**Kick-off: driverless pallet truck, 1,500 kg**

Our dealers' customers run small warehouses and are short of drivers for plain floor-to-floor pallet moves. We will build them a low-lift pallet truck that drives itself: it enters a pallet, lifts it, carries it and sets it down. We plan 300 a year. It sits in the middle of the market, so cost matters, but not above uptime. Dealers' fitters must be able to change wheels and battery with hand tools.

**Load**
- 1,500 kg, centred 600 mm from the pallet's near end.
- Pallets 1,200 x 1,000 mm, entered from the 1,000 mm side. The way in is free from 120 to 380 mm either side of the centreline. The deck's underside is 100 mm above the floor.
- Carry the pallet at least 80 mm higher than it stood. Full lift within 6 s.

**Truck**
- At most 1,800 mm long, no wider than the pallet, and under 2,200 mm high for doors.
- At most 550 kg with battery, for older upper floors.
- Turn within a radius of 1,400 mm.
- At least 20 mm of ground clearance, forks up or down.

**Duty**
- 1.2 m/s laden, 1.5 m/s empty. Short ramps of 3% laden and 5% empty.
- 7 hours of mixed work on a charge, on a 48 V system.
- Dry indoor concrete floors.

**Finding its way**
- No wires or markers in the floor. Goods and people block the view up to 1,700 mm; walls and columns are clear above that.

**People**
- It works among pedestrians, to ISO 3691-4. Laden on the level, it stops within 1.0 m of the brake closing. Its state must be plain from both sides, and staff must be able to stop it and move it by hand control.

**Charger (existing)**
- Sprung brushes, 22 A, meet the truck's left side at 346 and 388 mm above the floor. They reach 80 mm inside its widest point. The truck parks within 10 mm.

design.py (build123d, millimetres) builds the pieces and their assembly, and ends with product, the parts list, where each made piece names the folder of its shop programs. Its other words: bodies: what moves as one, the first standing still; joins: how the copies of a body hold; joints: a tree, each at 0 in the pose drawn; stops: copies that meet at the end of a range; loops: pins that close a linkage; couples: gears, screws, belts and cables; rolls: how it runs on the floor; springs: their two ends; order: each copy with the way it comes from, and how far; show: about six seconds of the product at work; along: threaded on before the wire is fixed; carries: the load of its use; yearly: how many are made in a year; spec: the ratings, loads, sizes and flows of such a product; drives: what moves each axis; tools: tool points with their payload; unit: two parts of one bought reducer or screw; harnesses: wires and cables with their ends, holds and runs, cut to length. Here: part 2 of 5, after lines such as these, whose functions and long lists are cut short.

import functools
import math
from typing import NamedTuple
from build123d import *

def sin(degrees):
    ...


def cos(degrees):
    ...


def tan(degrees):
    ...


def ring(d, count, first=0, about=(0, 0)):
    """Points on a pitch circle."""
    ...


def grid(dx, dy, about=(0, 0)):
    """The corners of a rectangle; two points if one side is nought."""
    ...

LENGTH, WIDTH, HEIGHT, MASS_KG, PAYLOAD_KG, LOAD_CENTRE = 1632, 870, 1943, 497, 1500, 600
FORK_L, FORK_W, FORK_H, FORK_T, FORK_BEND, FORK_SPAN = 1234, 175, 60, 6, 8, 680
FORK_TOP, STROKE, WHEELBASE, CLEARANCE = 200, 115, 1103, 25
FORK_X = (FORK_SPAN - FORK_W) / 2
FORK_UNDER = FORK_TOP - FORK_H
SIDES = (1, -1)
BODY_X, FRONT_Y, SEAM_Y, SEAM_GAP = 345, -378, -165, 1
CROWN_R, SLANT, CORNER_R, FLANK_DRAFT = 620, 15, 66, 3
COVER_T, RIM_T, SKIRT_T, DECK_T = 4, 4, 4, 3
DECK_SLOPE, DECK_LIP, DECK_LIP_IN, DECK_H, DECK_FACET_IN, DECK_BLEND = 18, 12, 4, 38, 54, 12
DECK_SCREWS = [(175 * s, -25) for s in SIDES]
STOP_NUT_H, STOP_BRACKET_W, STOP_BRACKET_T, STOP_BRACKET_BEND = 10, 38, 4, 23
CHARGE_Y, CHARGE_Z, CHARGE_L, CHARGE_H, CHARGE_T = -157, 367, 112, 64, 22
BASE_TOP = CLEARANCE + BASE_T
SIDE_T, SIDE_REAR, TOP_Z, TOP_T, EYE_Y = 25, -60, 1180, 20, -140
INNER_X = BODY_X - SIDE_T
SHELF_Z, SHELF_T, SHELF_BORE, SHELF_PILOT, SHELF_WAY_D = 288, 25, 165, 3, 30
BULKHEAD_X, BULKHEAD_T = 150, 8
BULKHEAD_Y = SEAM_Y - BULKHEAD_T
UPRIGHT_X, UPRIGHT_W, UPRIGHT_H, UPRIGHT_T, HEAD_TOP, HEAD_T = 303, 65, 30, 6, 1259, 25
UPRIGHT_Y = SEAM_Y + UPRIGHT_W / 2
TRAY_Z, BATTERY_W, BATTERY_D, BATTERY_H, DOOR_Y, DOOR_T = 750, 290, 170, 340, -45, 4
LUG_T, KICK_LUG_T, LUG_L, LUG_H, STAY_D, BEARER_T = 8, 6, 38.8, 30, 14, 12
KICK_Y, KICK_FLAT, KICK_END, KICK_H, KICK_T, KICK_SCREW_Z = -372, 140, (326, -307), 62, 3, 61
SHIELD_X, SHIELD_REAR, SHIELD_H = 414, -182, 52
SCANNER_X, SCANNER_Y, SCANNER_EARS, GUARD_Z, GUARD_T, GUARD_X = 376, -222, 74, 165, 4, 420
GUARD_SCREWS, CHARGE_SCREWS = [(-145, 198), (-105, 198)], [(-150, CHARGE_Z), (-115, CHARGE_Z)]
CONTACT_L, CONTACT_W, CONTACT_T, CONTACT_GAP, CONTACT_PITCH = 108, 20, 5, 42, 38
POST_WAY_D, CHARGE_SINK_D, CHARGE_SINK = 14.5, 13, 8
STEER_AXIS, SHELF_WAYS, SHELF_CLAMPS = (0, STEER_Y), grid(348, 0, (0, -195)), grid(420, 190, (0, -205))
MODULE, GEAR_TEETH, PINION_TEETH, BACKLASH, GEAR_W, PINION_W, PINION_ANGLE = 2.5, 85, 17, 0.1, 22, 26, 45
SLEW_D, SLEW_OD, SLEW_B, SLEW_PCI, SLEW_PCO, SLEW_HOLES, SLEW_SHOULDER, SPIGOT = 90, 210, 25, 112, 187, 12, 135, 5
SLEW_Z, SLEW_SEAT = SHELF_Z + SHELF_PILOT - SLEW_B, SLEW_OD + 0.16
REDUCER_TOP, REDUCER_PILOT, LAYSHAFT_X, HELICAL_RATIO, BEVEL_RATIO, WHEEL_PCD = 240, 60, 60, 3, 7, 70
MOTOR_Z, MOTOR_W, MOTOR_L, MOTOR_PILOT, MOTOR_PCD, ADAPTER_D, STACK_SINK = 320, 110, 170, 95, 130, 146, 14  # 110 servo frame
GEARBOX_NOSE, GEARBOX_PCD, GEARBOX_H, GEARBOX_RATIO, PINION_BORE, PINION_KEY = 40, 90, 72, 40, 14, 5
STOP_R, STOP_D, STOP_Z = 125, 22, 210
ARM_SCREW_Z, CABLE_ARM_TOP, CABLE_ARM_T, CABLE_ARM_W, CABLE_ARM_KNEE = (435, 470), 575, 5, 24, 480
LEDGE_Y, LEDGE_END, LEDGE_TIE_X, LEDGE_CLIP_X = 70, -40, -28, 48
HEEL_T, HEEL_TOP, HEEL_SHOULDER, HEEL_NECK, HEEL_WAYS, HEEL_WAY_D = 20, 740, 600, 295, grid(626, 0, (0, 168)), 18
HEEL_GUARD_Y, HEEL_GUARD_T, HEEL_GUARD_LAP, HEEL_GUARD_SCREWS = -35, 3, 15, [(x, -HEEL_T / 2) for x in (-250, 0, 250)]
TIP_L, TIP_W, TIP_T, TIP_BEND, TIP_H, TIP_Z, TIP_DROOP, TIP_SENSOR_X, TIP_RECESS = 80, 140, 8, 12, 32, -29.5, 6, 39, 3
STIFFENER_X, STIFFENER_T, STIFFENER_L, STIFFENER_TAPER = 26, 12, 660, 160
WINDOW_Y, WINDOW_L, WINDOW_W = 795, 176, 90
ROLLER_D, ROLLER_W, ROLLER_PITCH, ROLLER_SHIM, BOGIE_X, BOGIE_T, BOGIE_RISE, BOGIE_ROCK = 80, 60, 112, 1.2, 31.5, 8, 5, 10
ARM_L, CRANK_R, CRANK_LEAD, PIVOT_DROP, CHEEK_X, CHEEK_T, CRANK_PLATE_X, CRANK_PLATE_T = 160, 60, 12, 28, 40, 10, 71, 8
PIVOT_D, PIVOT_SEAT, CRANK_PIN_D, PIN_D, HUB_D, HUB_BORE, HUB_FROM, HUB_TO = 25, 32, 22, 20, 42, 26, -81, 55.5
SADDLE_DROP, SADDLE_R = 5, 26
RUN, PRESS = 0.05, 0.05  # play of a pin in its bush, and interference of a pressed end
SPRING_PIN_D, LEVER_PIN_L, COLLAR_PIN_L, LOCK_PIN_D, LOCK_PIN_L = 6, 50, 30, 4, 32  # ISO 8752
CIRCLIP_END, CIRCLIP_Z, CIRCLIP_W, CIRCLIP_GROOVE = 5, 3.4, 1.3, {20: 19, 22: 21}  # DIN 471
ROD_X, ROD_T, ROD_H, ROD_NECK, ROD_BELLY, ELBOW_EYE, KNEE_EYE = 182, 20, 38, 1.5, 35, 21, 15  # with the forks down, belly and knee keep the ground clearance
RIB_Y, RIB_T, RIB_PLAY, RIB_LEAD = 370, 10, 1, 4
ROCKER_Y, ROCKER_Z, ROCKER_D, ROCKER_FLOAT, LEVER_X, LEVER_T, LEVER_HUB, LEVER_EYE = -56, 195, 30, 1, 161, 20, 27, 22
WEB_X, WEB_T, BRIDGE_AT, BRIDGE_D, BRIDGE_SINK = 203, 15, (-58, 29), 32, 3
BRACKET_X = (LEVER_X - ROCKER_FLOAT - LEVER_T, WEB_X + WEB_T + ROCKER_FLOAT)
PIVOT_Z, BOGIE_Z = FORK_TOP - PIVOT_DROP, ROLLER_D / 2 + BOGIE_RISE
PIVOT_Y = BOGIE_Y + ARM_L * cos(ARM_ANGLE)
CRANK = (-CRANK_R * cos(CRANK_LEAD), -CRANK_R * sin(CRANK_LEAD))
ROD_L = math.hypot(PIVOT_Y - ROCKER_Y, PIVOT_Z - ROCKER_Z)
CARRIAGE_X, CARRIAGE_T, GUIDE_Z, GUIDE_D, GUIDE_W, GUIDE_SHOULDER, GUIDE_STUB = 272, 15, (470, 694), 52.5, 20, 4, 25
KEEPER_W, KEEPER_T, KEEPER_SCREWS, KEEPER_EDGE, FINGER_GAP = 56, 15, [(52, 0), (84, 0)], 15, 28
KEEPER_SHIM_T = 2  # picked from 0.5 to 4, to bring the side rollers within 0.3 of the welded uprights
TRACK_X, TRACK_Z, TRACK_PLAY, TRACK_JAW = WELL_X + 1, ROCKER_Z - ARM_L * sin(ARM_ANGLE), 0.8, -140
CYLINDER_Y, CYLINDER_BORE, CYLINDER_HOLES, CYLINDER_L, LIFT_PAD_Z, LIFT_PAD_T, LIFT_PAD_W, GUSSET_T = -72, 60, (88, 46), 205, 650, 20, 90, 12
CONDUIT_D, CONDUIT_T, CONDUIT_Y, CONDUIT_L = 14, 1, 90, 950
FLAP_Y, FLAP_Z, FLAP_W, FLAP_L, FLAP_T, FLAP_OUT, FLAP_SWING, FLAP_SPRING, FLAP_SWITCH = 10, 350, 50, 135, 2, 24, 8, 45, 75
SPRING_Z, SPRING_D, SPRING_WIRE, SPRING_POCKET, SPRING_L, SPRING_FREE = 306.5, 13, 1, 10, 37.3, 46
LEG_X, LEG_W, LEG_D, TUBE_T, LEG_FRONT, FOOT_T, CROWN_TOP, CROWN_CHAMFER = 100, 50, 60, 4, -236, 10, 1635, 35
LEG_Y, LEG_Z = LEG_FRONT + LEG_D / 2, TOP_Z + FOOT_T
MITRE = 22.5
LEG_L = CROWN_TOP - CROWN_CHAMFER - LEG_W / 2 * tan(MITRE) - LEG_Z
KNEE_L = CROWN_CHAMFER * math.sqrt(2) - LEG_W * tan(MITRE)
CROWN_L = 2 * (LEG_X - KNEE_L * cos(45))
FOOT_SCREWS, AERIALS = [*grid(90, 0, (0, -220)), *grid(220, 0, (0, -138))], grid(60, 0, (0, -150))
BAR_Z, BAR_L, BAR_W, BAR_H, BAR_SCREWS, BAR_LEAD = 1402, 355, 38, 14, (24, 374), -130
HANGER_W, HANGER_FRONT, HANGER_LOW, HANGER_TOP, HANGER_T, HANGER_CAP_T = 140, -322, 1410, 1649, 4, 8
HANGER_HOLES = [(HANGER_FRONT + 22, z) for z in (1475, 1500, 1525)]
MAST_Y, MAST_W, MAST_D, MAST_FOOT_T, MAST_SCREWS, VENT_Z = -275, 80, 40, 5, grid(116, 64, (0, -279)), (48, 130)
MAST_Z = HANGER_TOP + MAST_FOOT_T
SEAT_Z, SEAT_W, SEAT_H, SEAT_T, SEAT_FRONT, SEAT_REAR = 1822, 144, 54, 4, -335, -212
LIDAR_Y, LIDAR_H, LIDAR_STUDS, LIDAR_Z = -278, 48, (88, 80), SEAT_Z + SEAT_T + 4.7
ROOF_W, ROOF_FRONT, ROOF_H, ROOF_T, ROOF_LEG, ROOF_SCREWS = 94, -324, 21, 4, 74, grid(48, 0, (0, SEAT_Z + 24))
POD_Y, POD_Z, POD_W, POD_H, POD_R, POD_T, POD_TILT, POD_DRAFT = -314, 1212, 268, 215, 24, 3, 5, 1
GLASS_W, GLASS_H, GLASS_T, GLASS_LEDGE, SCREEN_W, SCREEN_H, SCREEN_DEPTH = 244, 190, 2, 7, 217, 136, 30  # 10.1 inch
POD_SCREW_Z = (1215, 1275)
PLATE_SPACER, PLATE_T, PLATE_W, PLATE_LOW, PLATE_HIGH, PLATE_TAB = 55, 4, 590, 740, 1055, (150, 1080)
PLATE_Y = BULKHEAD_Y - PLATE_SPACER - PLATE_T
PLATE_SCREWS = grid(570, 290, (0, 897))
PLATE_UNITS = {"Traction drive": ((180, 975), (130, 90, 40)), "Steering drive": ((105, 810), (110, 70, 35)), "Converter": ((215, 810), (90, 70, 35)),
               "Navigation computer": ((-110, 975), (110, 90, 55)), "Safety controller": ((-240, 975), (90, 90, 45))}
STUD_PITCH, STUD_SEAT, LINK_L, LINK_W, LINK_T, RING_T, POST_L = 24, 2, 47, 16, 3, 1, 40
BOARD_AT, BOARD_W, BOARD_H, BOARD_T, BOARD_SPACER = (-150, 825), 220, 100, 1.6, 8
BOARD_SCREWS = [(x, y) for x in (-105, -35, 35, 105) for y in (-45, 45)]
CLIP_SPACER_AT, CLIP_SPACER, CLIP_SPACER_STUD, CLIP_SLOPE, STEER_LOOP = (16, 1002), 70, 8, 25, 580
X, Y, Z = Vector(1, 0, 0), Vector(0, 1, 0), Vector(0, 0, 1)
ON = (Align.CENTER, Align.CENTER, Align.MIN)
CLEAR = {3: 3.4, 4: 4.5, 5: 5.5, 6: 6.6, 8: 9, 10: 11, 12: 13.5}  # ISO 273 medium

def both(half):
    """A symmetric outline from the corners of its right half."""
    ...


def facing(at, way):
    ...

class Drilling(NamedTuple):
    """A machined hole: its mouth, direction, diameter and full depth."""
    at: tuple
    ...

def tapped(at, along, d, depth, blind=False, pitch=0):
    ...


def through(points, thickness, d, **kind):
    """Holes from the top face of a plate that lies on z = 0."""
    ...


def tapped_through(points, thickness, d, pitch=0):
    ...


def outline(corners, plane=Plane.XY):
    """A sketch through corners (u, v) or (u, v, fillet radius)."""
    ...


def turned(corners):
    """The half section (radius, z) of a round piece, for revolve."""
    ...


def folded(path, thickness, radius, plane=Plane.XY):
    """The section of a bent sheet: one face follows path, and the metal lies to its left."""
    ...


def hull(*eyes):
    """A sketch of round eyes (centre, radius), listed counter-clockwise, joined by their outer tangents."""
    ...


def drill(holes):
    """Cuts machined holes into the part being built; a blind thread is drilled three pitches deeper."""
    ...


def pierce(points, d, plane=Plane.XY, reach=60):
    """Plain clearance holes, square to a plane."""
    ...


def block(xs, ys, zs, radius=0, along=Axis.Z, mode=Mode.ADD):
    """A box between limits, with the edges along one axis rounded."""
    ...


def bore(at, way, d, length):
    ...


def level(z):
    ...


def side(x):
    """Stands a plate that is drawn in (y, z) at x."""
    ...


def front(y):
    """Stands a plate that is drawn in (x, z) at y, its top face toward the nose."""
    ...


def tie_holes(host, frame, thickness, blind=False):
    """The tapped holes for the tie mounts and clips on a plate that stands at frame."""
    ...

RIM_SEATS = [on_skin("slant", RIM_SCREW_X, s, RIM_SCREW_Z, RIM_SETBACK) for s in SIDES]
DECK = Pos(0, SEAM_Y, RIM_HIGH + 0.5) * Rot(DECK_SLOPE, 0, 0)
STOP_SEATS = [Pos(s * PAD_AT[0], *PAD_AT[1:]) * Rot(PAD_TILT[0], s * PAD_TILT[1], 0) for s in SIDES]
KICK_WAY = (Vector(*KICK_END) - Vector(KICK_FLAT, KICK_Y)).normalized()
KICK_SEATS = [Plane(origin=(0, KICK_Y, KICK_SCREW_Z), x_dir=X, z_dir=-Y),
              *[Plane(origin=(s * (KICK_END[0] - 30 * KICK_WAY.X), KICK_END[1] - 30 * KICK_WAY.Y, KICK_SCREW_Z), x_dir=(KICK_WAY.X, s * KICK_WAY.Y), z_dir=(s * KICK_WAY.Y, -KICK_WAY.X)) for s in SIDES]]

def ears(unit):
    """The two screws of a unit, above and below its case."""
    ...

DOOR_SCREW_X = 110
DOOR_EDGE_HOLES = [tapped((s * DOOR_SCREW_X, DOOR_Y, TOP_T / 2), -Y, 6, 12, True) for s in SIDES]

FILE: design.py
def make_top_plate():
    tongue = LEG_X + LEG_W / 2 + 5
    with BuildPart() as plate:
        extrude(outline(both([(tongue, LEG_FRONT, 3), (tongue, BULKHEAD_Y, 4), (INNER_X - 40, BULKHEAD_Y), (INNER_X - 40, SEAM_Y), (UPRIGHT_X - UPRIGHT_H - 0.2, SEAM_Y),
                              (UPRIGHT_X - UPRIGHT_H - 0.2, SEAM_Y + UPRIGHT_W), (UPRIGHT_X + 0.2, SEAM_Y + UPRIGHT_W), (UPRIGHT_X + 0.2, SEAM_Y), (INNER_X, SEAM_Y), (INNER_X, DOOR_Y, 3)])), TOP_T)
        pierce(grid(2 * LEG_X, 0, (0, LEG_Y)), 38)
        pierce(AERIALS, 22)
        drill(TOP_HOLES)
    return plate.part


TOP_HOLES = DOOR_EDGE_HOLES + tapped_through(FOOT_SCREWS, TOP_T, 8)
LUG_HOLES, KICK_LUG_HOLES = (tapped_through([(0, 0)], thickness, 6) for thickness in (LUG_T, KICK_LUG_T))


def make_cover_lug():
    with BuildPart() as lug:
        Box(LUG_L, LUG_H, LUG_T, align=ON)
        drill(LUG_HOLES)
    return lug.part


def make_kick_lug():
    with BuildPart() as lug:
        Box(LUG_H, 2 * (KICK_SCREW_Z - BASE_TOP), KICK_LUG_T, align=ON)
        drill(KICK_LUG_HOLES)
    return lug.part


STAY_L = (BULKHEAD_Y - RIM_SEATS[0].origin.Y) / cos(SLANT) - RIM_T
STAY_HOLES = [tapped((0, 0, 0), Z, 6, 12, True)]


def mitre(z, angle, keep):
    """Saws the part being built through its axis at z; the cut rises with x."""
    split(bisect_by=Plane(origin=(0, 0, z), z_dir=(-sin(angle), 0, cos(angle))), keep=keep)


def make_rim_stay():
    with BuildPart() as stay:
        Cylinder(STAY_D / 2, STAY_L + STAY_D, align=ON)
        mitre(STAY_L, SLANT, Keep.BOTTOM)
        drill(STAY_HOLES)
    return stay.part


BEARER_SEAT = (DECK * Pos(0, DECK_SCREWS[0][1], DECK_H - DECK_T)).position
BEARER_HOLES = [tapped((0, 0, BEARER_T / 2), Vector(sin(DECK_SLOPE), -cos(DECK_SLOPE)), 6, 12, True)]


def make_deck_bearer():
    rear, front = BULKHEAD_Y - BEARER_SEAT.Y, -14
    with BuildPart() as bearer:
        extrude(outline([(front, front * tan(DECK_SLOPE)), (rear, rear * tan(DECK_SLOPE)), (rear, -24), (front, -24, 6)]), BEARER_T)
        drill(BEARER_HOLES)
    return bearer.part


def under_stop(seat):
    """The underside of a stop button's nut; y points to the bulkhead."""
    face = Plane(DECK * seat * level(-DECK_T - STOP_NUT_H))
    return Plane(origin=face.origin, x_dir=Y.cross(face.z_dir), z_dir=face.z_dir)


def make_stop_bracket():
    """A fork under the stop button's nut: it takes a palm's blow to the bulkhead, past the deck."""
    seat = under_stop(STOP_SEATS[0])
    reach = BULKHEAD_Y - seat.from_local_coords((0, STOP_BRACKET_BEND, 0)).Y
    root = (STOP_BRACKET_BEND + reach * seat.y_dir.Y, reach * seat.z_dir.Y)
    with BuildPart() as bracket:
        extrude(folded([root, (STOP_BRACKET_BEND, 0), (-14, 0)], STOP_BRACKET_T, STOP_BRACKET_T, Plane.YZ), STOP_BRACKET_W / 2, both=True)
        with BuildSketch(), Locations((0, -10)):
            SlotCenterToCenter(20, 23, rotation=90)
        extrude(amount=-STOP_BRACKET_T, mode=Mode.SUBTRACT)
    return bracket.part


def make_steering_stop():
    with BuildPart() as post:
        Cylinder(STOP_D / 2, SHELF_Z - STOP_Z, align=ON)
    return post.part


def make_kick_strip():
    with BuildPart() as strip:
        extrude(folded([(-KICK_END[0], KICK_END[1]), (-KICK_FLAT, KICK_Y), (KICK_FLAT, KICK_Y), KICK_END], KICK_T, KICK_T, Plane.XY.offset(BASE_TOP)), KICK_H)
        for seat in KICK_SEATS:
            pierce([(0, 0)], CLEAR[6], seat, 10)
    return strip.part


def scanner_shield(side):
    start = Vector(*KICK_END) + KICK_WAY * 3
    corner = start + KICK_WAY * ((SHIELD_X - start.X) / KICK_WAY.X)
    path = [(side * p.X, p.Y) for p in (start, corner - KICK_WAY * 24, corner + Y * 24, Vector(SHIELD_X, SHIELD_REAR))][::side]
    with BuildPart() as shield:
        extrude(folded(path, KICK_T, KICK_T), SHIELD_H)
        with BuildSketch(Plane.YZ.offset(side * SHIELD_X)), Locations(*grid(0, 16, (SCANNER_Y + 4, SHIELD_H / 2))):  # the scanner's lamps show through
            SlotOverall(40, 6)
        extrude(amount=5, both=True, mode=Mode.SUBTRACT)
    return shield.part


def make_left_shield():
    return scanner_shield(1)


def make_right_shield():
    return scanner_shield(-1)


def make_left_guard():
    front, rear, top = SCANNER_Y - 32, -88, 214
    with BuildPart() as guard:
        extrude(folded([(0, top), (0, GUARD_Z), (GUARD_X - BODY_X, GUARD_Z)], GUARD_T, GUARD_T, Plane.XZ.offset(-rear)), rear - front)
        extrude(outline([(0, rear), (0, front), (GUARD_X - BODY_X, front, 14), (GUARD_X - BODY_X, SEAM_Y - 8, 10), (26, rear - 30, 10), (26, rear, 4)]), top, mode=Mode.INTERSECT)
        extrude(outline([(front, GUARD_Z + 24), (SEAM_Y, top), (front, top)], Plane.YZ), GUARD_T, mode=Mode.SUBTRACT)
        pierce(GUARD_SCREWS, CLEAR[8], Plane.YZ, 10)
    return guard.part


def make_right_guard():
    with BuildPart() as guard:
        add(make_left_guard())
        mirror(about=Plane.YZ, mode=Mode.REPLACE)
    return guard.part


CONTACT_HOLES = [Drilling((0, CONTACT_T / 2, k * CONTACT_PITCH), -Y, CLEAR[6], CONTACT_T, sink=13.44) for k in (-1, 0, 1)]
CHARGE_HOLES = [*[Drilling((0, CHARGE_T / 2, y - CHARGE_Y), -Y, CLEAR[6], CHARGE_T) for y, _ in CHARGE_SCREWS],
                *[Drilling((s * CONTACT_GAP / 2, CHARGE_T / 2, -CONTACT_PITCH), -Y, POST_WAY_D, CHARGE_T) for s in SIDES],
                *[tapped((s * CONTACT_GAP / 2, CHARGE_T / 2, z), -Y, 6, CHARGE_T) for s in SIDES for z in (0, CONTACT_PITCH)]]


def make_charging_block():
    """Each brass post passes freely through it and is screwed metal to metal on its contact. The block's own screws are sunk, out of the brushes' way."""
    with BuildPart() as insulator:
        Box(CHARGE_H, CHARGE_T, CHARGE_L)
        drill(CHARGE_HOLES)
        for h in CHARGE_HOLES[:len(CHARGE_SCREWS)]:
            bore(h.at, h.along, CHARGE_SINK_D, CHARGE_SINK)
    return insulator.part


def make_charging_contact():
    with BuildPart() as contact:
        Box(CONTACT_W, CONTACT_T, CONTACT_L)
        drill(CONTACT_HOLES)
    return contact.part


BATTERY_Z = TRAY_Z + TOP_T
DOOR_SCREWS = [(s * DOOR_SCREW_X, z - TOP_T / 2) for s in SIDES for z in (BATTERY_Z, TOP_Z)]


def make_battery_door():
    """Covers the battery alone: the bay to its left stays open, and the battery's plug is pulled there by hand."""
    with BuildPart() as door:
        block((-BULKHEAD_X, BULKHEAD_X), (TRAY_Z - 2, TOP_Z + 2), (0, DOOR_T), 8)
        with BuildSketch(), Locations((0, TOP_Z - 46)):  # hand hole
            SlotOverall(90, 24)
        extrude(amount=DOOR_T, mode=Mode.SUBTRACT)
        pierce(DOOR_SCREWS, CLEAR[6])
    return door.part


PLATE_HOLES = [*tapped_through([p for unit in PLATE_UNITS.values() for p in ears(unit)], PLATE_T, 4), *tapped_through([(BOARD_AT[0] + x, BOARD_AT[1] + y) for x, y in BOARD_SCREWS], PLATE_T, 3),
               *tie_holes("Electronics plate-1", front(PLATE_Y + PLATE_T), PLATE_T), *tapped_through([CLIP_SPACER_AT], PLATE_T, 5)]


def make_electronics_plate():
    with BuildPart() as plate:
        extrude(outline(both([(PLATE_W / 2, PLATE_LOW, 6), (PLATE_W / 2, PLATE_HIGH, 6), (PLATE_TAB[0], PLATE_HIGH, 6), (*PLATE_TAB, 6)])), PLATE_T)
        pierce(PLATE_SCREWS, CLEAR[6])
        drill(PLATE_HOLES)
    return plate.part


def make_bus_link():
    with BuildPart() as link:
        with BuildSketch(), Locations((0, LINK_L / 2)):
            SlotCenterToCenter(LINK_L, LINK_W, rotation=90)
        extrude(amount=LINK_T)
        pierce([(0, 0), (0, LINK_L)], CLEAR[6])
    return link.part


def make_io_board():
    with BuildPart() as board:
        Box(BOARD_W, BOARD_H, BOARD_T, align=ON)
        pierce(BOARD_SCREWS, 3.2)
    return board.part


# ---------------------------------------------------------------- steering gear

def gear_outline(teeth):
    """Involute teeth of 20 degrees, with one centred on +x."""
    pitch_r = MODULE * teeth / 2
    base_r, root_r, tip_r = pitch_r * cos(20), pitch_r - 1.25 * MODULE, pitch_r + MODULE
    involute = lambda r: math.degrees(math.tan(a := math.acos(min(base_r / r, 1))) - a)
    half = lambda r: 90 / teeth - math.degrees(BACKLASH / 2 / pitch_r) + involute(pitch_r) - involute(r)
    radii = [max(base_r, root_r) + (tip_r - max(base_r, root_r)) * k / 4 for k in range(5)]
    on = lambda r, angle: Vector(r * cos(angle), r * sin(angle))
    edges = []
    for k in range(teeth):
        middle = 360 * k / teeth
        for s in SIDES:
            edges.append(Edge.make_spline([on(r, middle + s * half(r)) for r in radii]))
            if root_r < base_r:
                edges.append(Edge.make_line(on(root_r, middle + s * half(root_r)), on(base_r, middle + s * half(base_r))))
        edges.append(Edge.make_three_point_arc(*[on(tip_r, middle + s * half(tip_r)) for s in (-1, 0, 1)]))
        edges.append(Edge.make_three_point_arc(*[on(root_r, middle + a) for a in (half(root_r), 180 / teeth, 360 / teeth - half(root_r))]))
    return Face(Wire(edges))


STACK = ring(SLEW_PCI, SLEW_HOLES)
GEAR_HUB = SLEW_Z - REDUCER_TOP
GEAR_HOLES = through(STACK, GEAR_HUB, CLEAR[8])
SPIGOT_D = SLEW_D - 0.04


def make_ring_gear():
    with BuildPart() as gear:
        extrude(gear_outline(GEAR_TEETH), GEAR_W, dir=Z)
        Cylinder(SLEW_SHOULDER / 2, GEAR_HUB, align=ON)
        Cylinder(SPIGOT_D / 2, GEAR_HUB + SPIGOT, align=ON)
        chamfer(gear.edges().sort_by(Axis.Z)[-1], 1)
        pierce([(0, 0)], REDUCER_PILOT)
        drill(GEAR_HOLES)
    return gear.part


PINION_KEYWAY = PINION_BORE / 2 + 2.3  # DIN 6885


def make_pinion():
    with BuildPart() as pinion:
        extrude(gear_outline(PINION_TEETH), PINION_W, dir=Z)
        pierce([(0, 0)], PINION_BORE)
        block((0, PINION_KEYWAY), (-PINION_KEY / 2, PINION_KEY / 2), (0, PINION_W), mode=Mode.SUBTRACT)
    return pinion.part


ADAPTER_H, ADAPTER_RECESS, ADAPTER_STEP, STACK_BORE = MOTOR_Z - SLEW_Z - SLEW_B, 4, 3, 14
MOTOR_SCREWS = ring(MOTOR_PCD, 4, 45)
ADAPTER_HOLES = [*through(STACK, ADAPTER_H - STACK_SINK, CLEAR[8]), *[tapped((x, y, ADAPTER_H), -Z, 8, 16, True) for x, y in MOTOR_SCREWS]]


def make_motor_adapter():
    r = SPIGOT_D / 2
    with BuildPart() as adapter:
        revolve(turned([(REDUCER_PILOT / 2, -SPIGOT), (r - 1, -SPIGOT), (r, 1 - SPIGOT), (r, 0), (SLEW_SHOULDER / 2, 0), (SLEW_SHOULDER / 2, ADAPTER_STEP), (ADAPTER_D / 2, ADAPTER_STEP), (ADAPTER_D / 2, ADAPTER_H),
                        (MOTOR_PILOT / 2, ADAPTER_H), (MOTOR_PILOT / 2, ADAPTER_H - ADAPTER_RECESS), (REDUCER_PILOT / 2, ADAPTER_H - ADAPTER_RECESS)]), Axis.Z)
        pierce(STACK, STACK_BORE, Plane.XY.offset(ADAPTER_H), STACK_SINK)
        drill(ADAPTER_HOLES)
    return adapter.part


CABLE_ARM_HOLES = tie_holes("Cable arm-1", Pos(*STEER_AXIS), CABLE_ARM_T)


def make_cable_arm():
    """Cranked at 45 degrees to a ledge behind the encoder, where the motor's leads are gathered and their loop begins."""
    x, w, low, jog = MOTOR_W / 2, CABLE_ARM_W / 2, ARM_SCREW_Z[0] - 10, CABLE_ARM_W * tan(45 / 2)
    under, elbow = CABLE_ARM_TOP - CABLE_ARM_T, CABLE_ARM_KNEE + LEDGE_Y
    with BuildPart() as arm:
        extrude(folded([(LEDGE_END, under), (x, under), (x, low)], CABLE_ARM_T, CABLE_ARM_T, Plane.XZ), LEDGE_Y + w, both=True)
        extrude(outline([(-w, low), (w, low), (w, CABLE_ARM_KNEE - jog, w), (LEDGE_Y + w, elbow - jog, w), (LEDGE_Y + w, CABLE_ARM_TOP),
                         (LEDGE_Y - w, CABLE_ARM_TOP), (LEDGE_Y - w, elbow, w), (-w, CABLE_ARM_KNEE, w)], Plane.YZ), MOTOR_W, both=True, mode=Mode.INTERSECT)
        pierce([(0, z) for z in ARM_SCREW_Z], CLEAR[5], Plane.YZ, MOTOR_W)
        drill(CABLE_ARM_HOLES)
    return arm.part


# ---------------------------------------------------------------- fork frame and linkage

HEEL_HOLES = [*tapped_through([(0, FLAP_Z - FLAP_SWITCH)], HEEL_T, 12, 1), Drilling((0, SPRING_Z, 0), Z, SPRING_D + 1, SPRING_POCKET, blind=True), *through(HEEL_WAYS, HEEL_T, HEEL_WAY_D),
              *[tapped((x, HEEL_TOP, -y), -Y, 6, 12, True) for x, y in HEEL_GUARD_SCREWS], *tie_holes("Heel wall-1", front(0), HEEL_T, blind=True)]


def make_heel_wall():
    w, rod = FORK_SPAN / 2, FORK_TOP - FORK_T
    with BuildPart() as wall:
        extrude(outline(both([(ROD_X - 4, FORK_UNDER), (ROD_X - 4, rod, 3), (ROD_X + ROD_T + 4, rod, 3), (ROD_X + ROD_T + 4, FORK_UNDER),
                              (w, FORK_UNDER), (w, HEEL_SHOULDER, 20), (HEEL_NECK, HEEL_SHOULDER + 60, 20), (HEEL_NECK, HEEL_TOP, 8)])), HEEL_T)
        drill(HEEL_HOLES)
    return wall.part


def make_heel_guard():
    """Laps the battery shelf and its door over the whole stroke, so that no gap opens above the heel wall."""
    top = TRAY_Z + STROKE + HEEL_GUARD_LAP
    with BuildPart() as guard:
        extrude(folded([(HEEL_GUARD_Y, top), (HEEL_GUARD_Y, HEEL_TOP), (0, HEEL_TOP)], HEEL_GUARD_T, HEEL_GUARD_T, Plane.YZ), INNER_X, both=True)
        fillet(guard.edges().filter_by(Axis.Y).group_by(Axis.Z)[-1] + guard.edges().filter_by(Axis.Z).group_by(Axis.Y)[-1], 10)
        pierce(HEEL_GUARD_SCREWS, CLEAR[6], Plane.XY.offset(HEEL_TOP))
    return guard.part


FORK_BORES = [Drilling((s * FORK_W / 2, PIVOT_Y, -PIVOT_DROP), X * -s, PIVOT_SEAT, FORK_T + 1, reamed=True) for s in SIDES]


def bent_fork():
    """The walls end at the tip's flanks; the top runs on as a tongue, bent down onto the tip."""
    w, root = FORK_W / 2, FORK_L - TIP_L
    droop, end = root + FORK_BEND, FORK_L - FORK_T / 2
    with BuildPart() as fork:
        extrude(folded([(w, -FORK_H), (w, 0), (-w, 0), (-w, -FORK_H)], FORK_T, FORK_BEND, Plane.XZ), 1.4 - root)
        extrude(folded([(end, (droop - end) * tan(TIP_DROOP)), (droop, 0), (root - 10, 0)], FORK_T, FORK_BEND, Plane.YZ), w - FORK_T - FORK_BEND, both=True)
        fillet([edge for edge in fork.edges() if edge.center().Y > end - 2 and edge.length < 2 * FORK_T], TIP_BEND + TIP_T)
        block((-WINDOW_W / 2, WINDOW_W / 2), (WINDOW_Y - WINDOW_L / 2, WINDOW_Y + WINDOW_L / 2), (-FORK_T, 0), 12, mode=Mode.SUBTRACT)  # the rollers rise into this
    return fork.part


def make_fork():
    with BuildPart() as fork:
        add(bent_fork())
        drill(FORK_BORES)
    return fork.part


def make_fork_stiffener():
    """Two stand in each fork and share its root moment with the walls."""
    top = FORK_TOP - FORK_T
    with BuildPart() as stiffener:
        extrude(outline([(0, FORK_UNDER), (STIFFENER_L - STIFFENER_TAPER, FORK_UNDER, 100), (STIFFENER_L, top - STIFFENER_T), (STIFFENER_L, top), (0, top)]), STIFFENER_T)
    return stiffener.part


def make_rod_guide():
    """A rib from the fork's wall to the stiffener. Its slot keeps the rod from buckling sideways in the lower part of the stroke."""
    wall, stiffener, top, low = FORK_T + 0.3 - FORK_W / 2, -STIFFENER_X - STIFFENER_T - 0.3, -FORK_T, 2 - FORK_H
    near, far, roof = ROD_X - FORK_X - RIB_PLAY, ROD_X + ROD_T - FORK_X + RIB_PLAY, -11
    with BuildPart() as rib:
        extrude(outline([(stiffener, top), (wall + FORK_BEND, top), (wall, top - FORK_BEND), (wall, low), (near - RIB_LEAD, low), (near, low + 2 * RIB_LEAD), (near, roof, 3),
                         (far, roof, 3), (far, low + 2 * RIB_LEAD), (far + RIB_LEAD, low), (stiffener, low)]), RIB_T)
    return rib.part


TIP_HOLES = [tapped((s * TIP_SENSOR_X, 0, 0), -Y, 18, TIP_T, pitch=1) for s in SIDES]


def make_fork_tip():
    """A nose that tapers in plan and in height; its flanks are butt-welded flush with the fork's walls."""
    root, nose = Vector(FORK_W / 2, -TIP_L), Vector(TIP_W / 2, 0)
    run = nose - root
    ramp = run.length - TIP_BEND - TIP_T
    with BuildPart() as tip:
        extrude(folded(both([(root.X, root.Y), (nose.X, nose.Y)]), TIP_T, TIP_BEND), TIP_H / 2, both=True)
        for s in SIDES:
            way = Vector(s * run.X, run.Y)
            flank = Plane(origin=(s * root.X, root.Y), x_dir=way, z_dir=way.cross(Z))
            extrude(outline([(0, -FORK_H - TIP_Z), (ramp, -TIP_H / 2), (ramp, TIP_H / 2), (0, -FORK_T - TIP_Z - 0.5, 4)], flank), -s * TIP_T)
        drill(TIP_HOLES)
    return tip.part


def make_conduit():
    with BuildPart() as tube:
        Cylinder(CONDUIT_D / 2, CONDUIT_L, align=ON)
        Cylinder(CONDUIT_D / 2 - CONDUIT_T, CONDUIT_L, align=ON, mode=Mode.SUBTRACT)
    return tube.part


CARRIAGE_HOLES = tapped_through([(UPRIGHT_Y + y, z) for z in GUIDE_Z for y, _ in KEEPER_SCREWS], CARRIAGE_T, 12)


def make_carriage_cheek():
    low, high, nose = GUIDE_Z[0] - KEEPER_W / 2, TRAY_Z - FINGER_GAP, SEAM_Y + UPRIGHT_W + 4
    with BuildPart() as cheek:
        extrude(outline([(-HEEL_T, low), (-HEEL_T, high), (nose, high, 8), (nose, low, 8)]), CARRIAGE_T)
        drill(CARRIAGE_HOLES)
    return cheek.part


KEEPER_HOLES = through([(0, 0)], KEEPER_T, GUIDE_STUB, reamed=True) + through(KEEPER_SCREWS, KEEPER_T, CLEAR[12])


def make_stud_keeper():
    """A guide roller's stud is pressed into it on the bench; it goes into the upright from inside and is screwed to the carriage cheek."""
    w, rear = KEEPER_W / 2, KEEPER_SCREWS[1][0] + KEEPER_EDGE
    with BuildPart() as keeper:
        extrude(outline([(-w, -w, 18), (rear, -w, 8), (rear, w, 8), (-w, w, 18)]), KEEPER_T)
        drill(KEEPER_HOLES)
    return keeper.part


def make_keeper_shim():
    with BuildPart() as shim:
        block((KEEPER_SCREWS[0][0] - KEEPER_EDGE, KEEPER_SCREWS[1][0] + KEEPER_EDGE), (-KEEPER_W / 2, KEEPER_W / 2), (0, KEEPER_SHIM_T), 8)
        pierce(KEEPER_SCREWS, CLEAR[12])
    return shim.part


LIFT_PAD_HOLES = through([(0, 0)], LIFT_PAD_T, CLEAR[12])


def make_lift_pad():
    with BuildPart() as pad:
        extrude(outline(both([(LIFT_PAD_W / 2, -36, 10), (LIFT_PAD_W / 2, -HEEL_T - CYLINDER_Y)])), LIFT_PAD_T)
        drill(LIFT_PAD_HOLES)
    return pad.part


def make_gusset():
    high = TRAY_Z - FINGER_GAP - LIFT_PAD_Z - LIFT_PAD_T
    with BuildPart() as gusset:
        extrude(outline([(0, 0), (0, high), (-15, high), (-80, 12), (-80, 0)]), GUSSET_T)
    return gusset.part


ROCKER_SEAT = ROCKER_D + 4


def make_rocker_bracket():
    rear = -HEEL_T - ROCKER_Y
    with BuildPart() as bracket:
        extrude(outline([(rear, -50), (rear, 60), (-31, 28, 24), (-31, -28, 24)]), LEVER_T)
        pierce([(0, 0)], ROCKER_SEAT)
    return bracket.part


def stepped(*steps, lead=1):
    """Half section of a pin from z = 0 through steps (diameter, length), chamfered at both ends."""
    corners, z = [], 0
    for d, length in steps:
        corners += [(d / 2, z), (d / 2, z + length)]
        z += length
    first, last = corners[0][0], corners[-1][0]
    return [(0, 0), (first - lead, 0), (first, lead), *corners[1:-1], (last, z - lead), (last - lead, z), (0, z)]


def pin(steps, holes=()):
    with BuildPart() as part:
        revolve(turned(stepped(*steps)), Axis.Z)
        if holes:
            drill(holes)
    return part.part


SHAFT_HALF = BRACKET_X[1] + LEVER_T
SHAFT_STEPS = [(ROCKER_D - RUN, 2 * SHAFT_HALF)]
SHAFT_HOLES = [Drilling((0, ROCKER_D / 2, SHAFT_HALF + s * (LEVER_X + LEVER_T / 2)), -Y, SPRING_PIN_D, ROCKER_D) for s in SIDES]


def make_rocker_shaft():
    """Runs in a bush on each side of each lever. Each lever has its own track and rod, so the shaft passes no lifting torque."""
    return pin(SHAFT_STEPS, SHAFT_HOLES)


def rocker_bores(thickness):
    return through([(0, 0)], thickness, ROCKER_D, reamed=True) + through([CRANK], thickness, CRANK_PIN_D, reamed=True)


LEVER_HOLES = [Drilling((0, -LEVER_HUB - 1, LEVER_T / 2), Y, SPRING_PIN_D, 2 * LEVER_HUB + 6), *rocker_bores(LEVER_T), *through([(-ARM_L, 0)], LEVER_T, PIVOT_D, reamed=True)]
WEB_HOLES = rocker_bores(WEB_T)


def rocker_plate(tip, thickness, holes):
    """Lever and web are welded to the bridge, and form a clevis round the rod."""
    with BuildPart() as plate:
        extrude(hull(((0, 0), LEVER_HUB), (BRIDGE_AT, BRIDGE_D / 2 + 10), *tip, (CRANK, LEVER_EYE)), thickness)
        pierce([BRIDGE_AT], BRIDGE_D + 0.4)
        drill(holes)
    return plate.part


def make_rocker_lever():
    return rocker_plate([((-ARM_L, 0), 24)], LEVER_T, LEVER_HOLES)


def make_rocker_web():
    return rocker_plate([], WEB_T, WEB_HOLES)


BRIDGE_L = WEB_X + WEB_T - LEVER_X - 2 * BRIDGE_SINK


def make_rocker_bridge():
    with BuildPart() as bridge:
        Cylinder(BRIDGE_D / 2, BRIDGE_L, align=ON)
    return bridge.part


ROD_HOLES = [*through([(0, 0)], ROD_T, CRANK_PIN_D + 3, reamed=True), *through([(ROD_L, 0)], ROD_T, PIN_D + 3, reamed=True)]


def make_push_rod():
    """Deeper in the middle than at the knee, against buckling; its neck dips under the rocker shaft when the forks are down."""
    elbow, knee, end = ELBOW_EYE, KNEE_EYE, ROD_L + KNEE_EYE
    with BuildPart() as rod:
        extrude(outline([(-elbow, elbow, elbow - 1), (-elbow, 6 - elbow, elbow - 1), (35, -ROD_BELLY, 60), (85, -ROD_BELLY, 150), (220, -17, 400), (ROD_L / 2, -ROD_H / 2),
                         (end, -knee, knee - 1), (end, knee, knee - 1), (ROD_L / 2, ROD_H / 2), (100, knee, 30), (74, ROD_NECK, 30), (42, ROD_NECK, 30), (10, elbow, 20)]), ROD_T)
        drill(ROD_HOLES)
    return rod.part


def saddle_plate(eyes, thickness, holes):
    """A plate of the roller arm; it hooks round the underside of the hub. Both faces are welded to it, with 6 mm fillets (4 at the hub's ends),
    and the seam is returned across the upper tip and dressed flush into the hub."""
    with BuildPart() as plate:
        extrude(hull(((0, -SADDLE_DROP), SADDLE_R), *eyes, (CRANK, KNEE_EYE)), thickness)
        pierce([(0, 0)], HUB_D + 0.3)
        extrude(outline([(40, -15), (40, 40), (-13, 40), (-13, 0), (0, 0)]), thickness, mode=Mode.SUBTRACT)
        drill(holes)
    return plate.part


ARM_EYE = 18
CHEEK_HOLES = [Drilling((-ARM_L, ARM_EYE + 1, CHEEK_T / 2), -Y, LOCK_PIN_D, 2 * ARM_EYE + 2), *through([CRANK, (-ARM_L, 0)], CHEEK_T, PIN_D, reamed=True)]
CRANK_PLATE_HOLES = through([CRANK], CRANK_PLATE_T, PIN_D, reamed=True)


def make_arm_cheek():
    return saddle_plate([((-CRANK_R, 7), ARM_EYE), ((-ARM_L, 0), ARM_EYE)], CHEEK_T, CHEEK_HOLES)

def make_crank_plate():
    return saddle_plate([], CRANK_PLATE_T, CRANK_PLATE_HOLES)


HUB_L, HUB_SEAT, HUB_SEAT_L, BUSH_ROOM, HUB_CHAMFERS = HUB_TO - HUB_FROM, PIVOT_D + 3, 20, 1, (5, 1)


def make_arm_hub():
    """The long chamfer clears the fork's bend and is the weld groove of the crank plate; the short one leaves a land for the outer cheek's fillet."""
    seat = [(HUB_BORE / 2, HUB_SEAT_L + BUSH_ROOM), (HUB_SEAT / 2, HUB_SEAT_L + BUSH_ROOM), (HUB_SEAT / 2, 0.5), (HUB_SEAT / 2 + 0.5, 0)]
    inner, outer = ([*seat, (HUB_D / 2 - size, 0), (HUB_D / 2, size)] for size in HUB_CHAMFERS)
    with BuildPart() as hub:
        revolve(turned(inner + [(r, HUB_L - z) for r, z in outer[::-1]]), Axis.Z)
    return hub.part


COLLAR_X, COLLAR_D, COLLAR_CHAMFER, SPRING_PIN_X = HUB_TO + 0.5, PIVOT_SEAT - RUN, 2, 63
SPRING_PIN_SLANT = 20  # falls toward the tip, so that a punch from below drives it right out under the fork's top
COLLAR_L = FORK_W / 2 - COLLAR_X
COLLAR_BORE = through([(0, 0)], COLLAR_L, PIVOT_D, reamed=True)
COLLAR_HOLES = [Drilling((COLLAR_D / 2, 0, SPRING_PIN_X - COLLAR_X), -X, SPRING_PIN_D, COLLAR_D)]


def make_pivot_collar():
    with BuildPart() as collar:
        Cylinder(COLLAR_D / 2, COLLAR_L, align=ON)
        chamfer(collar.edges().sort_by(Axis.Z)[-1], COLLAR_CHAMFER)
        drill(COLLAR_BORE)
        drill(COLLAR_HOLES)
    return collar.part


PIVOT_BOSS_D, PIVOT_BOSS_T, PIVOT_BOSS_LEAD = 48, 6, 0.5  # the flange, between the forks
# Boss and collar are reamed on the welded frame, ROD_L +-0.1 from the rocker's seats: this sets the height of the lowered tips.
PIVOT_BOSS_BORE = through([(0, 0)], FORK_T + PIVOT_BOSS_T, PIVOT_D, reamed=True)


def make_pivot_boss():
    """Spreads the rod's thrust into the fork's inner wall; its flange is welded all round."""
    with BuildPart() as seat:
        revolve(turned(stepped((COLLAR_D, FORK_T), (PIVOT_BOSS_D, PIVOT_BOSS_T), lead=PIVOT_BOSS_LEAD)), Axis.Z)
        drill(PIVOT_BOSS_BORE)
    return seat.part


PIVOT_STEPS = [(PIVOT_D - RUN, FORK_W + PIVOT_BOSS_T)]
PIVOT_HOLES = [Drilling((PIVOT_D / 2, 0, FORK_W / 2 - SPRING_PIN_X), -X, SPRING_PIN_D, PIVOT_D)]
# Knee and crank pin are kept in by head and circlip; the tight seat under the head only keeps them from turning.
KNEE_STEPS = [(PIN_D - RUN, CRANK_PLATE_X - CHEEK_X + CIRCLIP_END), (PIN_D + PRESS, CRANK_PLATE_T), (24, 1.5)]
CRANK_PIN_STEPS = [(CRANK_PIN_D - RUN, WEB_X + WEB_T - LEVER_X - LEVER_T + CIRCLIP_END), (CRANK_PIN_D + PRESS, LEVER_T), (28, 2.5)]
BOGIE_PIN_STEPS = [(PIN_D - RUN, 2 * (CHEEK_X + CHEEK_T))]
BOGIE_PIN_HOLES = [Drilling((0, PIN_D / 2, CHEEK_T / 2), -Y, LOCK_PIN_D, PIN_D)]
TRACK_STUD_STEPS = [(PIN_D + 0.012, CIRCLIP_Z + CIRCLIP_W + GUIDE_W), (PIVOT_D + PRESS, LEVER_X + LEVER_T - TRACK_X - GUIDE_W), (30, 2)]
BEARING_W, BEARING_OD = 14, 47  # 6204
AXLE_L = 2 * (BOGIE_X + BOGIE_T)
AXLE_STEPS = [(PIN_D - 0.02, AXLE_L)]  # g6, as the outer rings turn: with its two spring pins knocked out it slides out, and the roller is free
AXLE_HOLES = [Drilling((0, PIN_D / 2, z), -Y, LOCK_PIN_D, PIN_D) for z in (BOGIE_T / 2, AXLE_L - BOGIE_T / 2)]


def make_pivot_pin():
    return pin(PIVOT_STEPS, PIVOT_HOLES)


def make_bogie_pin():
    return pin(BOGIE_PIN_STEPS, BOGIE_PIN_HOLES)


def make_roller_axle():
    return pin(AXLE_STEPS, AXLE_HOLES)


def grooved_pin(steps):
    corners = stepped(*steps)
    r, groove = corners[2][0], CIRCLIP_GROOVE[round(steps[0][0])] / 2
    with BuildPart() as part:
        revolve(turned([*corners[:3], (r, CIRCLIP_Z), (groove, CIRCLIP_Z), (groove, CIRCLIP_Z + CIRCLIP_W), (r, CIRCLIP_Z + CIRCLIP_W), *corners[3:]]), Axis.Z)
    return part.part


def make_knee_pin():
    return grooved_pin(KNEE_STEPS)


def make_crank_pin():
    return grooved_pin(CRANK_PIN_STEPS)


def make_track_stud():
    return grooved_pin(TRACK_STUD_STEPS)


AXLES, BOGIE_EYE = grid(ROLLER_PITCH, 0, (0, -BOGIE_RISE)), 18
BOGIE_EYES = grid(ROLLER_PITCH, 0, (0, CLEARANCE + BOGIE_EYE - BOGIE_Z))
BOGIE_HOLES = [*[Drilling((x, y - BOGIE_EYE, BOGIE_T / 2), Y, LOCK_PIN_D, 2 * BOGIE_EYE + 1) for x, y in BOGIE_EYES],
               *through(AXLES, BOGIE_T, PIN_D, reamed=True), *through([(0, 0)], BOGIE_T, PIN_D + 3, reamed=True)]


def make_bogie_plate():
    with BuildPart() as plate:
        extrude(hull((BOGIE_EYES[0], BOGIE_EYE), ((0, 0), BOGIE_EYE + 1), (BOGIE_EYES[1], BOGIE_EYE)), BOGIE_T)
        drill(BOGIE_HOLES)
    return plate.part


FLAP_PIN_D, FLAP_TAIL, FLAP_BLOCK = 6, 16, (16, 20, FLAP_W - 2 * FLAP_T - 1)
FLAP_BLOCK_HOLES = [Drilling((FLAP_Y - FLAP_BLOCK[0] / 2, 0, FLAP_BLOCK[2] / 2), -Z, FLAP_PIN_D, FLAP_BLOCK[2], reamed=True)]


def make_flap_block():
    with BuildPart() as hinge:
        Box(*FLAP_BLOCK)
        drill(FLAP_BLOCK_HOLES)
    return hinge.part


def make_pallet_flap():
    """The backs of its ears stop it both ways on the heel wall."""
    w, face = FLAP_W / 2, FLAP_OUT - FLAP_Y
    tail = (FLAP_TAIL * sin(FLAP_SWING) - FLAP_Y) / cos(FLAP_SWING)
    with BuildPart() as flap:
        extrude(folded([(w, -FLAP_Y), (w, face), (-w, face), (-w, -FLAP_Y)], FLAP_T, FLAP_T, Plane.XY.offset(-FLAP_L)), FLAP_L + FLAP_TAIL)
        extrude(outline([(-FLAP_Y, -60), (-8, 0), (tail, FLAP_TAIL), (-FLAP_Y, FLAP_TAIL)], Plane.YZ), w, both=True, mode=Mode.SUBTRACT)
        pierce([(0, 0)], FLAP_PIN_D + 0.3, Plane.YZ)
        pierce([(0, -FLAP_SPRING)], CLEAR[4], Plane.XZ)
    return flap.part


def make_flap_spring():
    with BuildPart() as spring:
        Cylinder(SPRING_D / 2, SPRING_L, align=ON)
        Cylinder(SPRING_D / 2 - SPRING_WIRE, SPRING_L, align=ON, mode=Mode.SUBTRACT)
    return spring.part


# ---------------------------------------------------------------- post and screen

def make_portal_foot():
    with BuildPart() as foot:
        block((-LEG_X - LEG_W / 2 - 5, LEG_X + LEG_W / 2 + 5), (LEG_FRONT, -120), (0, FOOT_T), 4)
        pierce(grid(2 * LEG_X, 0, (0, LEG_Y)), 38)
        drill(FOOT_HOLES)
    return foot.part


FOOT_HOLES = through(FOOT_SCREWS, FOOT_T, CLEAR[8]) + tapped_through(AERIALS, FOOT_T, 12, 1)
TUBE_R, LEG_WAY_D, LEG_WAY_Z = 6, 25, 300
LEG_HOLES = [*[tapped((LEG_W / 2, y, z), -X, 4, TUBE_T) for y, z in grid(*BAR_SCREWS, (0, BAR_Z - LEG_Z))],
             *[tapped((0, s * LEG_D / 2, z - LEG_Z), Y * -s, 4, TUBE_T) for s in SIDES for z in POD_SCREW_Z],
             Drilling((LEG_W / 2, 0, BAR_Z + BAR_LEAD - LEG_Z), -X, 14, TUBE_T), Drilling((-LEG_W / 2, 0, LEG_WAY_Z), X, LEG_WAY_D, TUBE_T)]


def tube_section(w, h, z=0):
    with BuildSketch(Plane.XY.offset(z)) as section:
        RectangleRounded(w, h, TUBE_R)
        RectangleRounded(w - 2 * TUBE_T, h - 2 * TUBE_T, TUBE_R - TUBE_T, mode=Mode.SUBTRACT)
    return section.sketch


def portal_tube(length, start, holes=()):
    with BuildPart() as tube:
        extrude(tube_section(LEG_W, LEG_D, -LEG_W), length + 2 * LEG_W)
        mitre(0, start, Keep.TOP)
        mitre(length, MITRE, Keep.BOTTOM)
        if holes:
            drill(holes)
    return tube.part


def make_portal_leg():
    return portal_tube(LEG_L, 0, LEG_HOLES)


def make_portal_knee():
    return portal_tube(KNEE_L, -MITRE)


def make_portal_crown():
    return portal_tube(CROWN_L, -MITRE)


HANGER_TAPS = tie_holes("Hanger cheek-2", side(-HANGER_W / 2), HANGER_T)


def make_hanger_cheek():
    top = HANGER_TOP - HANGER_CAP_T
    with BuildPart() as cheek:
        extrude(outline([(HANGER_FRONT, HANGER_LOW, 4), (LEG_FRONT, HANGER_LOW, 10), (LEG_FRONT, top), (HANGER_FRONT, top)]), HANGER_T)
        pierce(HANGER_HOLES, 5)
        drill(HANGER_TAPS)
    return cheek.part


CAP_HOLES = tapped_through(MAST_SCREWS, HANGER_CAP_T, 6)


def cable_way(thickness):
    block((-MAST_W / 2 + 6, MAST_W / 2 - 6), (MAST_Y - MAST_D / 2 + 6, MAST_Y + MAST_D / 2 - 6), (0, thickness), 6, mode=Mode.SUBTRACT)


def make_hanger_cap():
    with BuildPart() as cap:
        block((-HANGER_W / 2, HANGER_W / 2), (HANGER_FRONT, LEG_FRONT), (0, HANGER_CAP_T))
        cable_way(HANGER_CAP_T)
        drill(CAP_HOLES)
    return cap.part


def make_lamp_shelf():
    with BuildPart() as shelf:
        Box(HANGER_W - 2 * HANGER_T, 26, HANGER_T, align=ON)
        pierce([(0, 0)], CLEAR[8])
    return shelf.part


def make_mast_foot():
    with BuildPart() as foot:
        block((-HANGER_W / 2, HANGER_W / 2), (HANGER_FRONT, LEG_FRONT), (0, MAST_FOOT_T), 3)
        cable_way(MAST_FOOT_T)
        pierce(MAST_SCREWS, CLEAR[6])
    return foot.part


VENTS, VENT_L, VENT_W, VENT_LEAN = [(y, z) for z in VENT_Z for y in (-8, 8)], 38, 4, 13


def make_mast():
    with BuildPart() as mast:
        extrude(tube_section(MAST_W, MAST_D), SEAT_Z - MAST_Z)
        with BuildSketch(Plane.YZ), Locations(*VENTS):
            SlotOverall(VENT_L, VENT_W, rotation=90 + VENT_LEAN)
        extrude(amount=MAST_W, both=True, mode=Mode.SUBTRACT)
    return mast.part


SEAT_HOLES = [tapped((x, SEAT_REAR, z - SEAT_Z), -Y, 4, SEAT_T) for x, z in ROOF_SCREWS]


def make_lidar_seat():
    w, floor_end = SEAT_W / 2, SEAT_REAR - 2 * SEAT_T - 1
    with BuildPart() as seat:
        extrude(folded([(-w, SEAT_H), (-w, 0), (w, 0), (w, SEAT_H)], SEAT_T, SEAT_T, Plane.XZ.offset(-floor_end)), floor_end - SEAT_FRONT)
        extrude(folded([(floor_end, 0), (SEAT_REAR, 0), (SEAT_REAR, 34)], SEAT_T, SEAT_T, Plane.YZ), ROOF_LEG / 2, both=True)
        cable_way(SEAT_T)
        pierce(grid(*LIDAR_STUDS, (0, LIDAR_Y)), CLEAR[5])
        drill(SEAT_HOLES)
    return seat.part


def make_lidar_roof():
    w, rear, bend = ROOF_W / 2, SEAT_REAR + ROOF_T, 2 * ROOF_T + 1
    with BuildPart() as roof:
        extrude(folded([(w, -ROOF_H), (w, 0), (-w, 0), (-w, -ROOF_H)], ROOF_T, ROOF_T, Plane.XZ.offset(bend - rear)), rear - ROOF_FRONT - 2 * bend)
        extrude(folded([(ROOF_FRONT + bend, 0), (ROOF_FRONT, 0), (ROOF_FRONT, -ROOF_H)], ROOF_T, ROOF_T, Plane.YZ), w - bend, both=True)
        extrude(folded([(rear, SEAT_Z + 10 - HEIGHT), (rear, 0), (rear - bend, 0)], ROOF_T, ROOF_T, Plane.YZ), ROOF_LEG / 2, both=True)
        pierce([(x, z - HEIGHT) for x, z in ROOF_SCREWS], CLEAR[4], Plane.XZ.offset(-rear), 5)
    return roof.part


POD = Plane(origin=(0, POD_Y, POD_Z), x_dir=X, z_dir=(0, -cos(POD_TILT), sin(POD_TILT)))
POD_BACK = Plane(POD.location.inverse() * Plane.XZ.offset(-LEG_FRONT).location)
POD_SCREWS = [(s * LEG_X, z) for s in SIDES for z in POD_SCREW_Z]
POD_CABLE, POD_SIDE_SCREWS, POD_SCREW_DEPTH = (-75, 46), (-20, 60), 60


def pod_wall(x, y, depth, out, d):
    """A hole square to the pod's drafted wall."""
    return Drilling(tuple(Vector(x, y, -depth) + out * depth * tan(POD_DRAFT)), -out * cos(POD_DRAFT) - Z * sin(POD_DRAFT), d, POD_T)


POD_HOLES = [*[pod_wall(s * POD_W / 2, y, POD_SCREW_DEPTH, X * s, CLEAR[3]) for s in SIDES for y in POD_SIDE_SCREWS], pod_wall(POD_CABLE[0], -POD_H / 2, POD_CABLE[1], -Y, 20)]
POD_SEATS = [POD.location * facing(h.at, X * h.at[0]) * Pos(0, 0, 0.05) for h in POD_HOLES[:4]]


def pod_body(wall):
    """The pod's outer body about the middle of its tilted face, or with a wall the room inside it."""
    with BuildPart() as body:
        for depth in (wall, 110):
            grow = depth * tan(POD_DRAFT) - wall
            with BuildSketch(Plane.XY.offset(-depth)):
                RectangleRounded(POD_W + 2 * grow, POD_H + 2 * grow, POD_R + grow)
        loft(ruled=True)
        fillet(body.edges().group_by(Axis.Z)[-1], 7 - wall)
        block((-GLASS_W / 2 - 0.3 - wall / 2, GLASS_W / 2 + 0.3 + wall / 2), (-GLASS_H / 2 - 0.3 - wall / 2, GLASS_H / 2 + 0.3 + wall / 2), (-GLASS_T - wall, 0), 12.3 + wall / 2, mode=Mode.SUBTRACT)
    return body.part


def pod_window(mode):
    block((GLASS_LEDGE - GLASS_W / 2, GLASS_W / 2 - GLASS_LEDGE), (GLASS_LEDGE - GLASS_H / 2, GLASS_H / 2 - GLASS_LEDGE), (-GLASS_T - POD_T, -GLASS_T), 7, mode=mode)


def make_screen_pod():
    with BuildPart() as pod:
        add(pod_body(0))
        add(pod_body(POD_T), mode=Mode.SUBTRACT)
        split(bisect_by=POD_BACK, keep=Keep.TOP)
        pod_window(Mode.SUBTRACT)
        drill(POD_HOLES)
    return pod.part


POD_BACK_HOLES = [tapped(tuple(seat.position - X * math.copysign(POD_T - 0.45, seat.position.X)), X * -math.copysign(1, seat.position.X), 3, POD_T + 1.2) for seat in POD_SEATS]


def make_pod_back():
    """Closes the pod and stands upright against the portal."""
    w, tab = POD_W / 2 - POD_T + 0.8, POD_W / 2 - 3 * POD_T - 2
    middle = POD_Z - (LEG_FRONT - POD_Y) * tan(POD_TILT)
    low, high = (POD_SEATS[k].position.Z for k in (0, 1))
    with BuildPart() as back:
        block((-tab, tab), (LEG_FRONT - POD_T, LEG_FRONT), (middle - POD_H / 2 + POD_T, middle + POD_H / 2 - POD_T), POD_R - 2 * POD_T, Axis.Y)
        extrude(folded([(w, LEG_FRONT - 29), (w, LEG_FRONT), (-w, LEG_FRONT), (-w, LEG_FRONT - 29)], POD_T, POD_T, Plane.XY.offset(low - 10)), high - low + 20)
        pierce(POD_SCREWS, CLEAR[4], Plane.XZ.offset(-LEG_FRONT), 5)
        drill(POD_BACK_HOLES)
    return back.part

# ---------------------------------------------------------------- bought: standard parts

def hex_socket(top, flats, depth):
    add(Solid.extrude(outline(ring(flats / cos(30), 6), Plane.XY.offset(top)), Z * -depth), mode=Mode.SUBTRACT)


def shank(d, length):
    return [(0, -length), (d / 2 - 0.4, -length), (d / 2, 0.4 - length)]


@functools.cache
def cap_screw(d, length):
    """ISO 4762."""
    head, flats = {3: (5.5, 2.5), 4: (7, 3), 5: (8.5, 4), 6: (10, 5), 8: (13, 6), 10: (16, 8), 12: (18, 10)}[d]
    with BuildPart() as screw:
        revolve(turned([*shank(d, length), (d / 2, 0), (head / 2, 0), (head / 2, 0.9 * d), (head / 2 - 0.09 * d, d), (0, d)]), Axis.Z)
        hex_socket(d, flats, 0.55 * d)
    return screw.part


@functools.cache
def button_screw(d, length):
    """ISO 7380."""
    head, flats = {3: (5.7, 2), 4: (7.6, 2.5), 5: (9.5, 3), 6: (10.5, 4), 8: (14, 5)}[d]
    with BuildPart() as screw:
        revolve(turned([*shank(d, length), (d / 2, 0), (head / 2, 0), (head / 2, 0.08 * d), (0.45 * head, 0.22 * d), (0.23 * head, 0.55 * d), (0, 0.55 * d)]), Axis.Z)
        hex_socket(0.55 * d, flats, 0.33 * d)
    return screw.part


@functools.cache
def sunk_screw(d, length):
    """ISO 10642."""
    with BuildPart() as screw:
        revolve(turned([*shank(d, length), (d / 2, -0.62 * d), (1.12 * d, 0), (0, 0)]), Axis.Z)
        hex_socket(0, 4, 0.44 * d)
    return screw.part
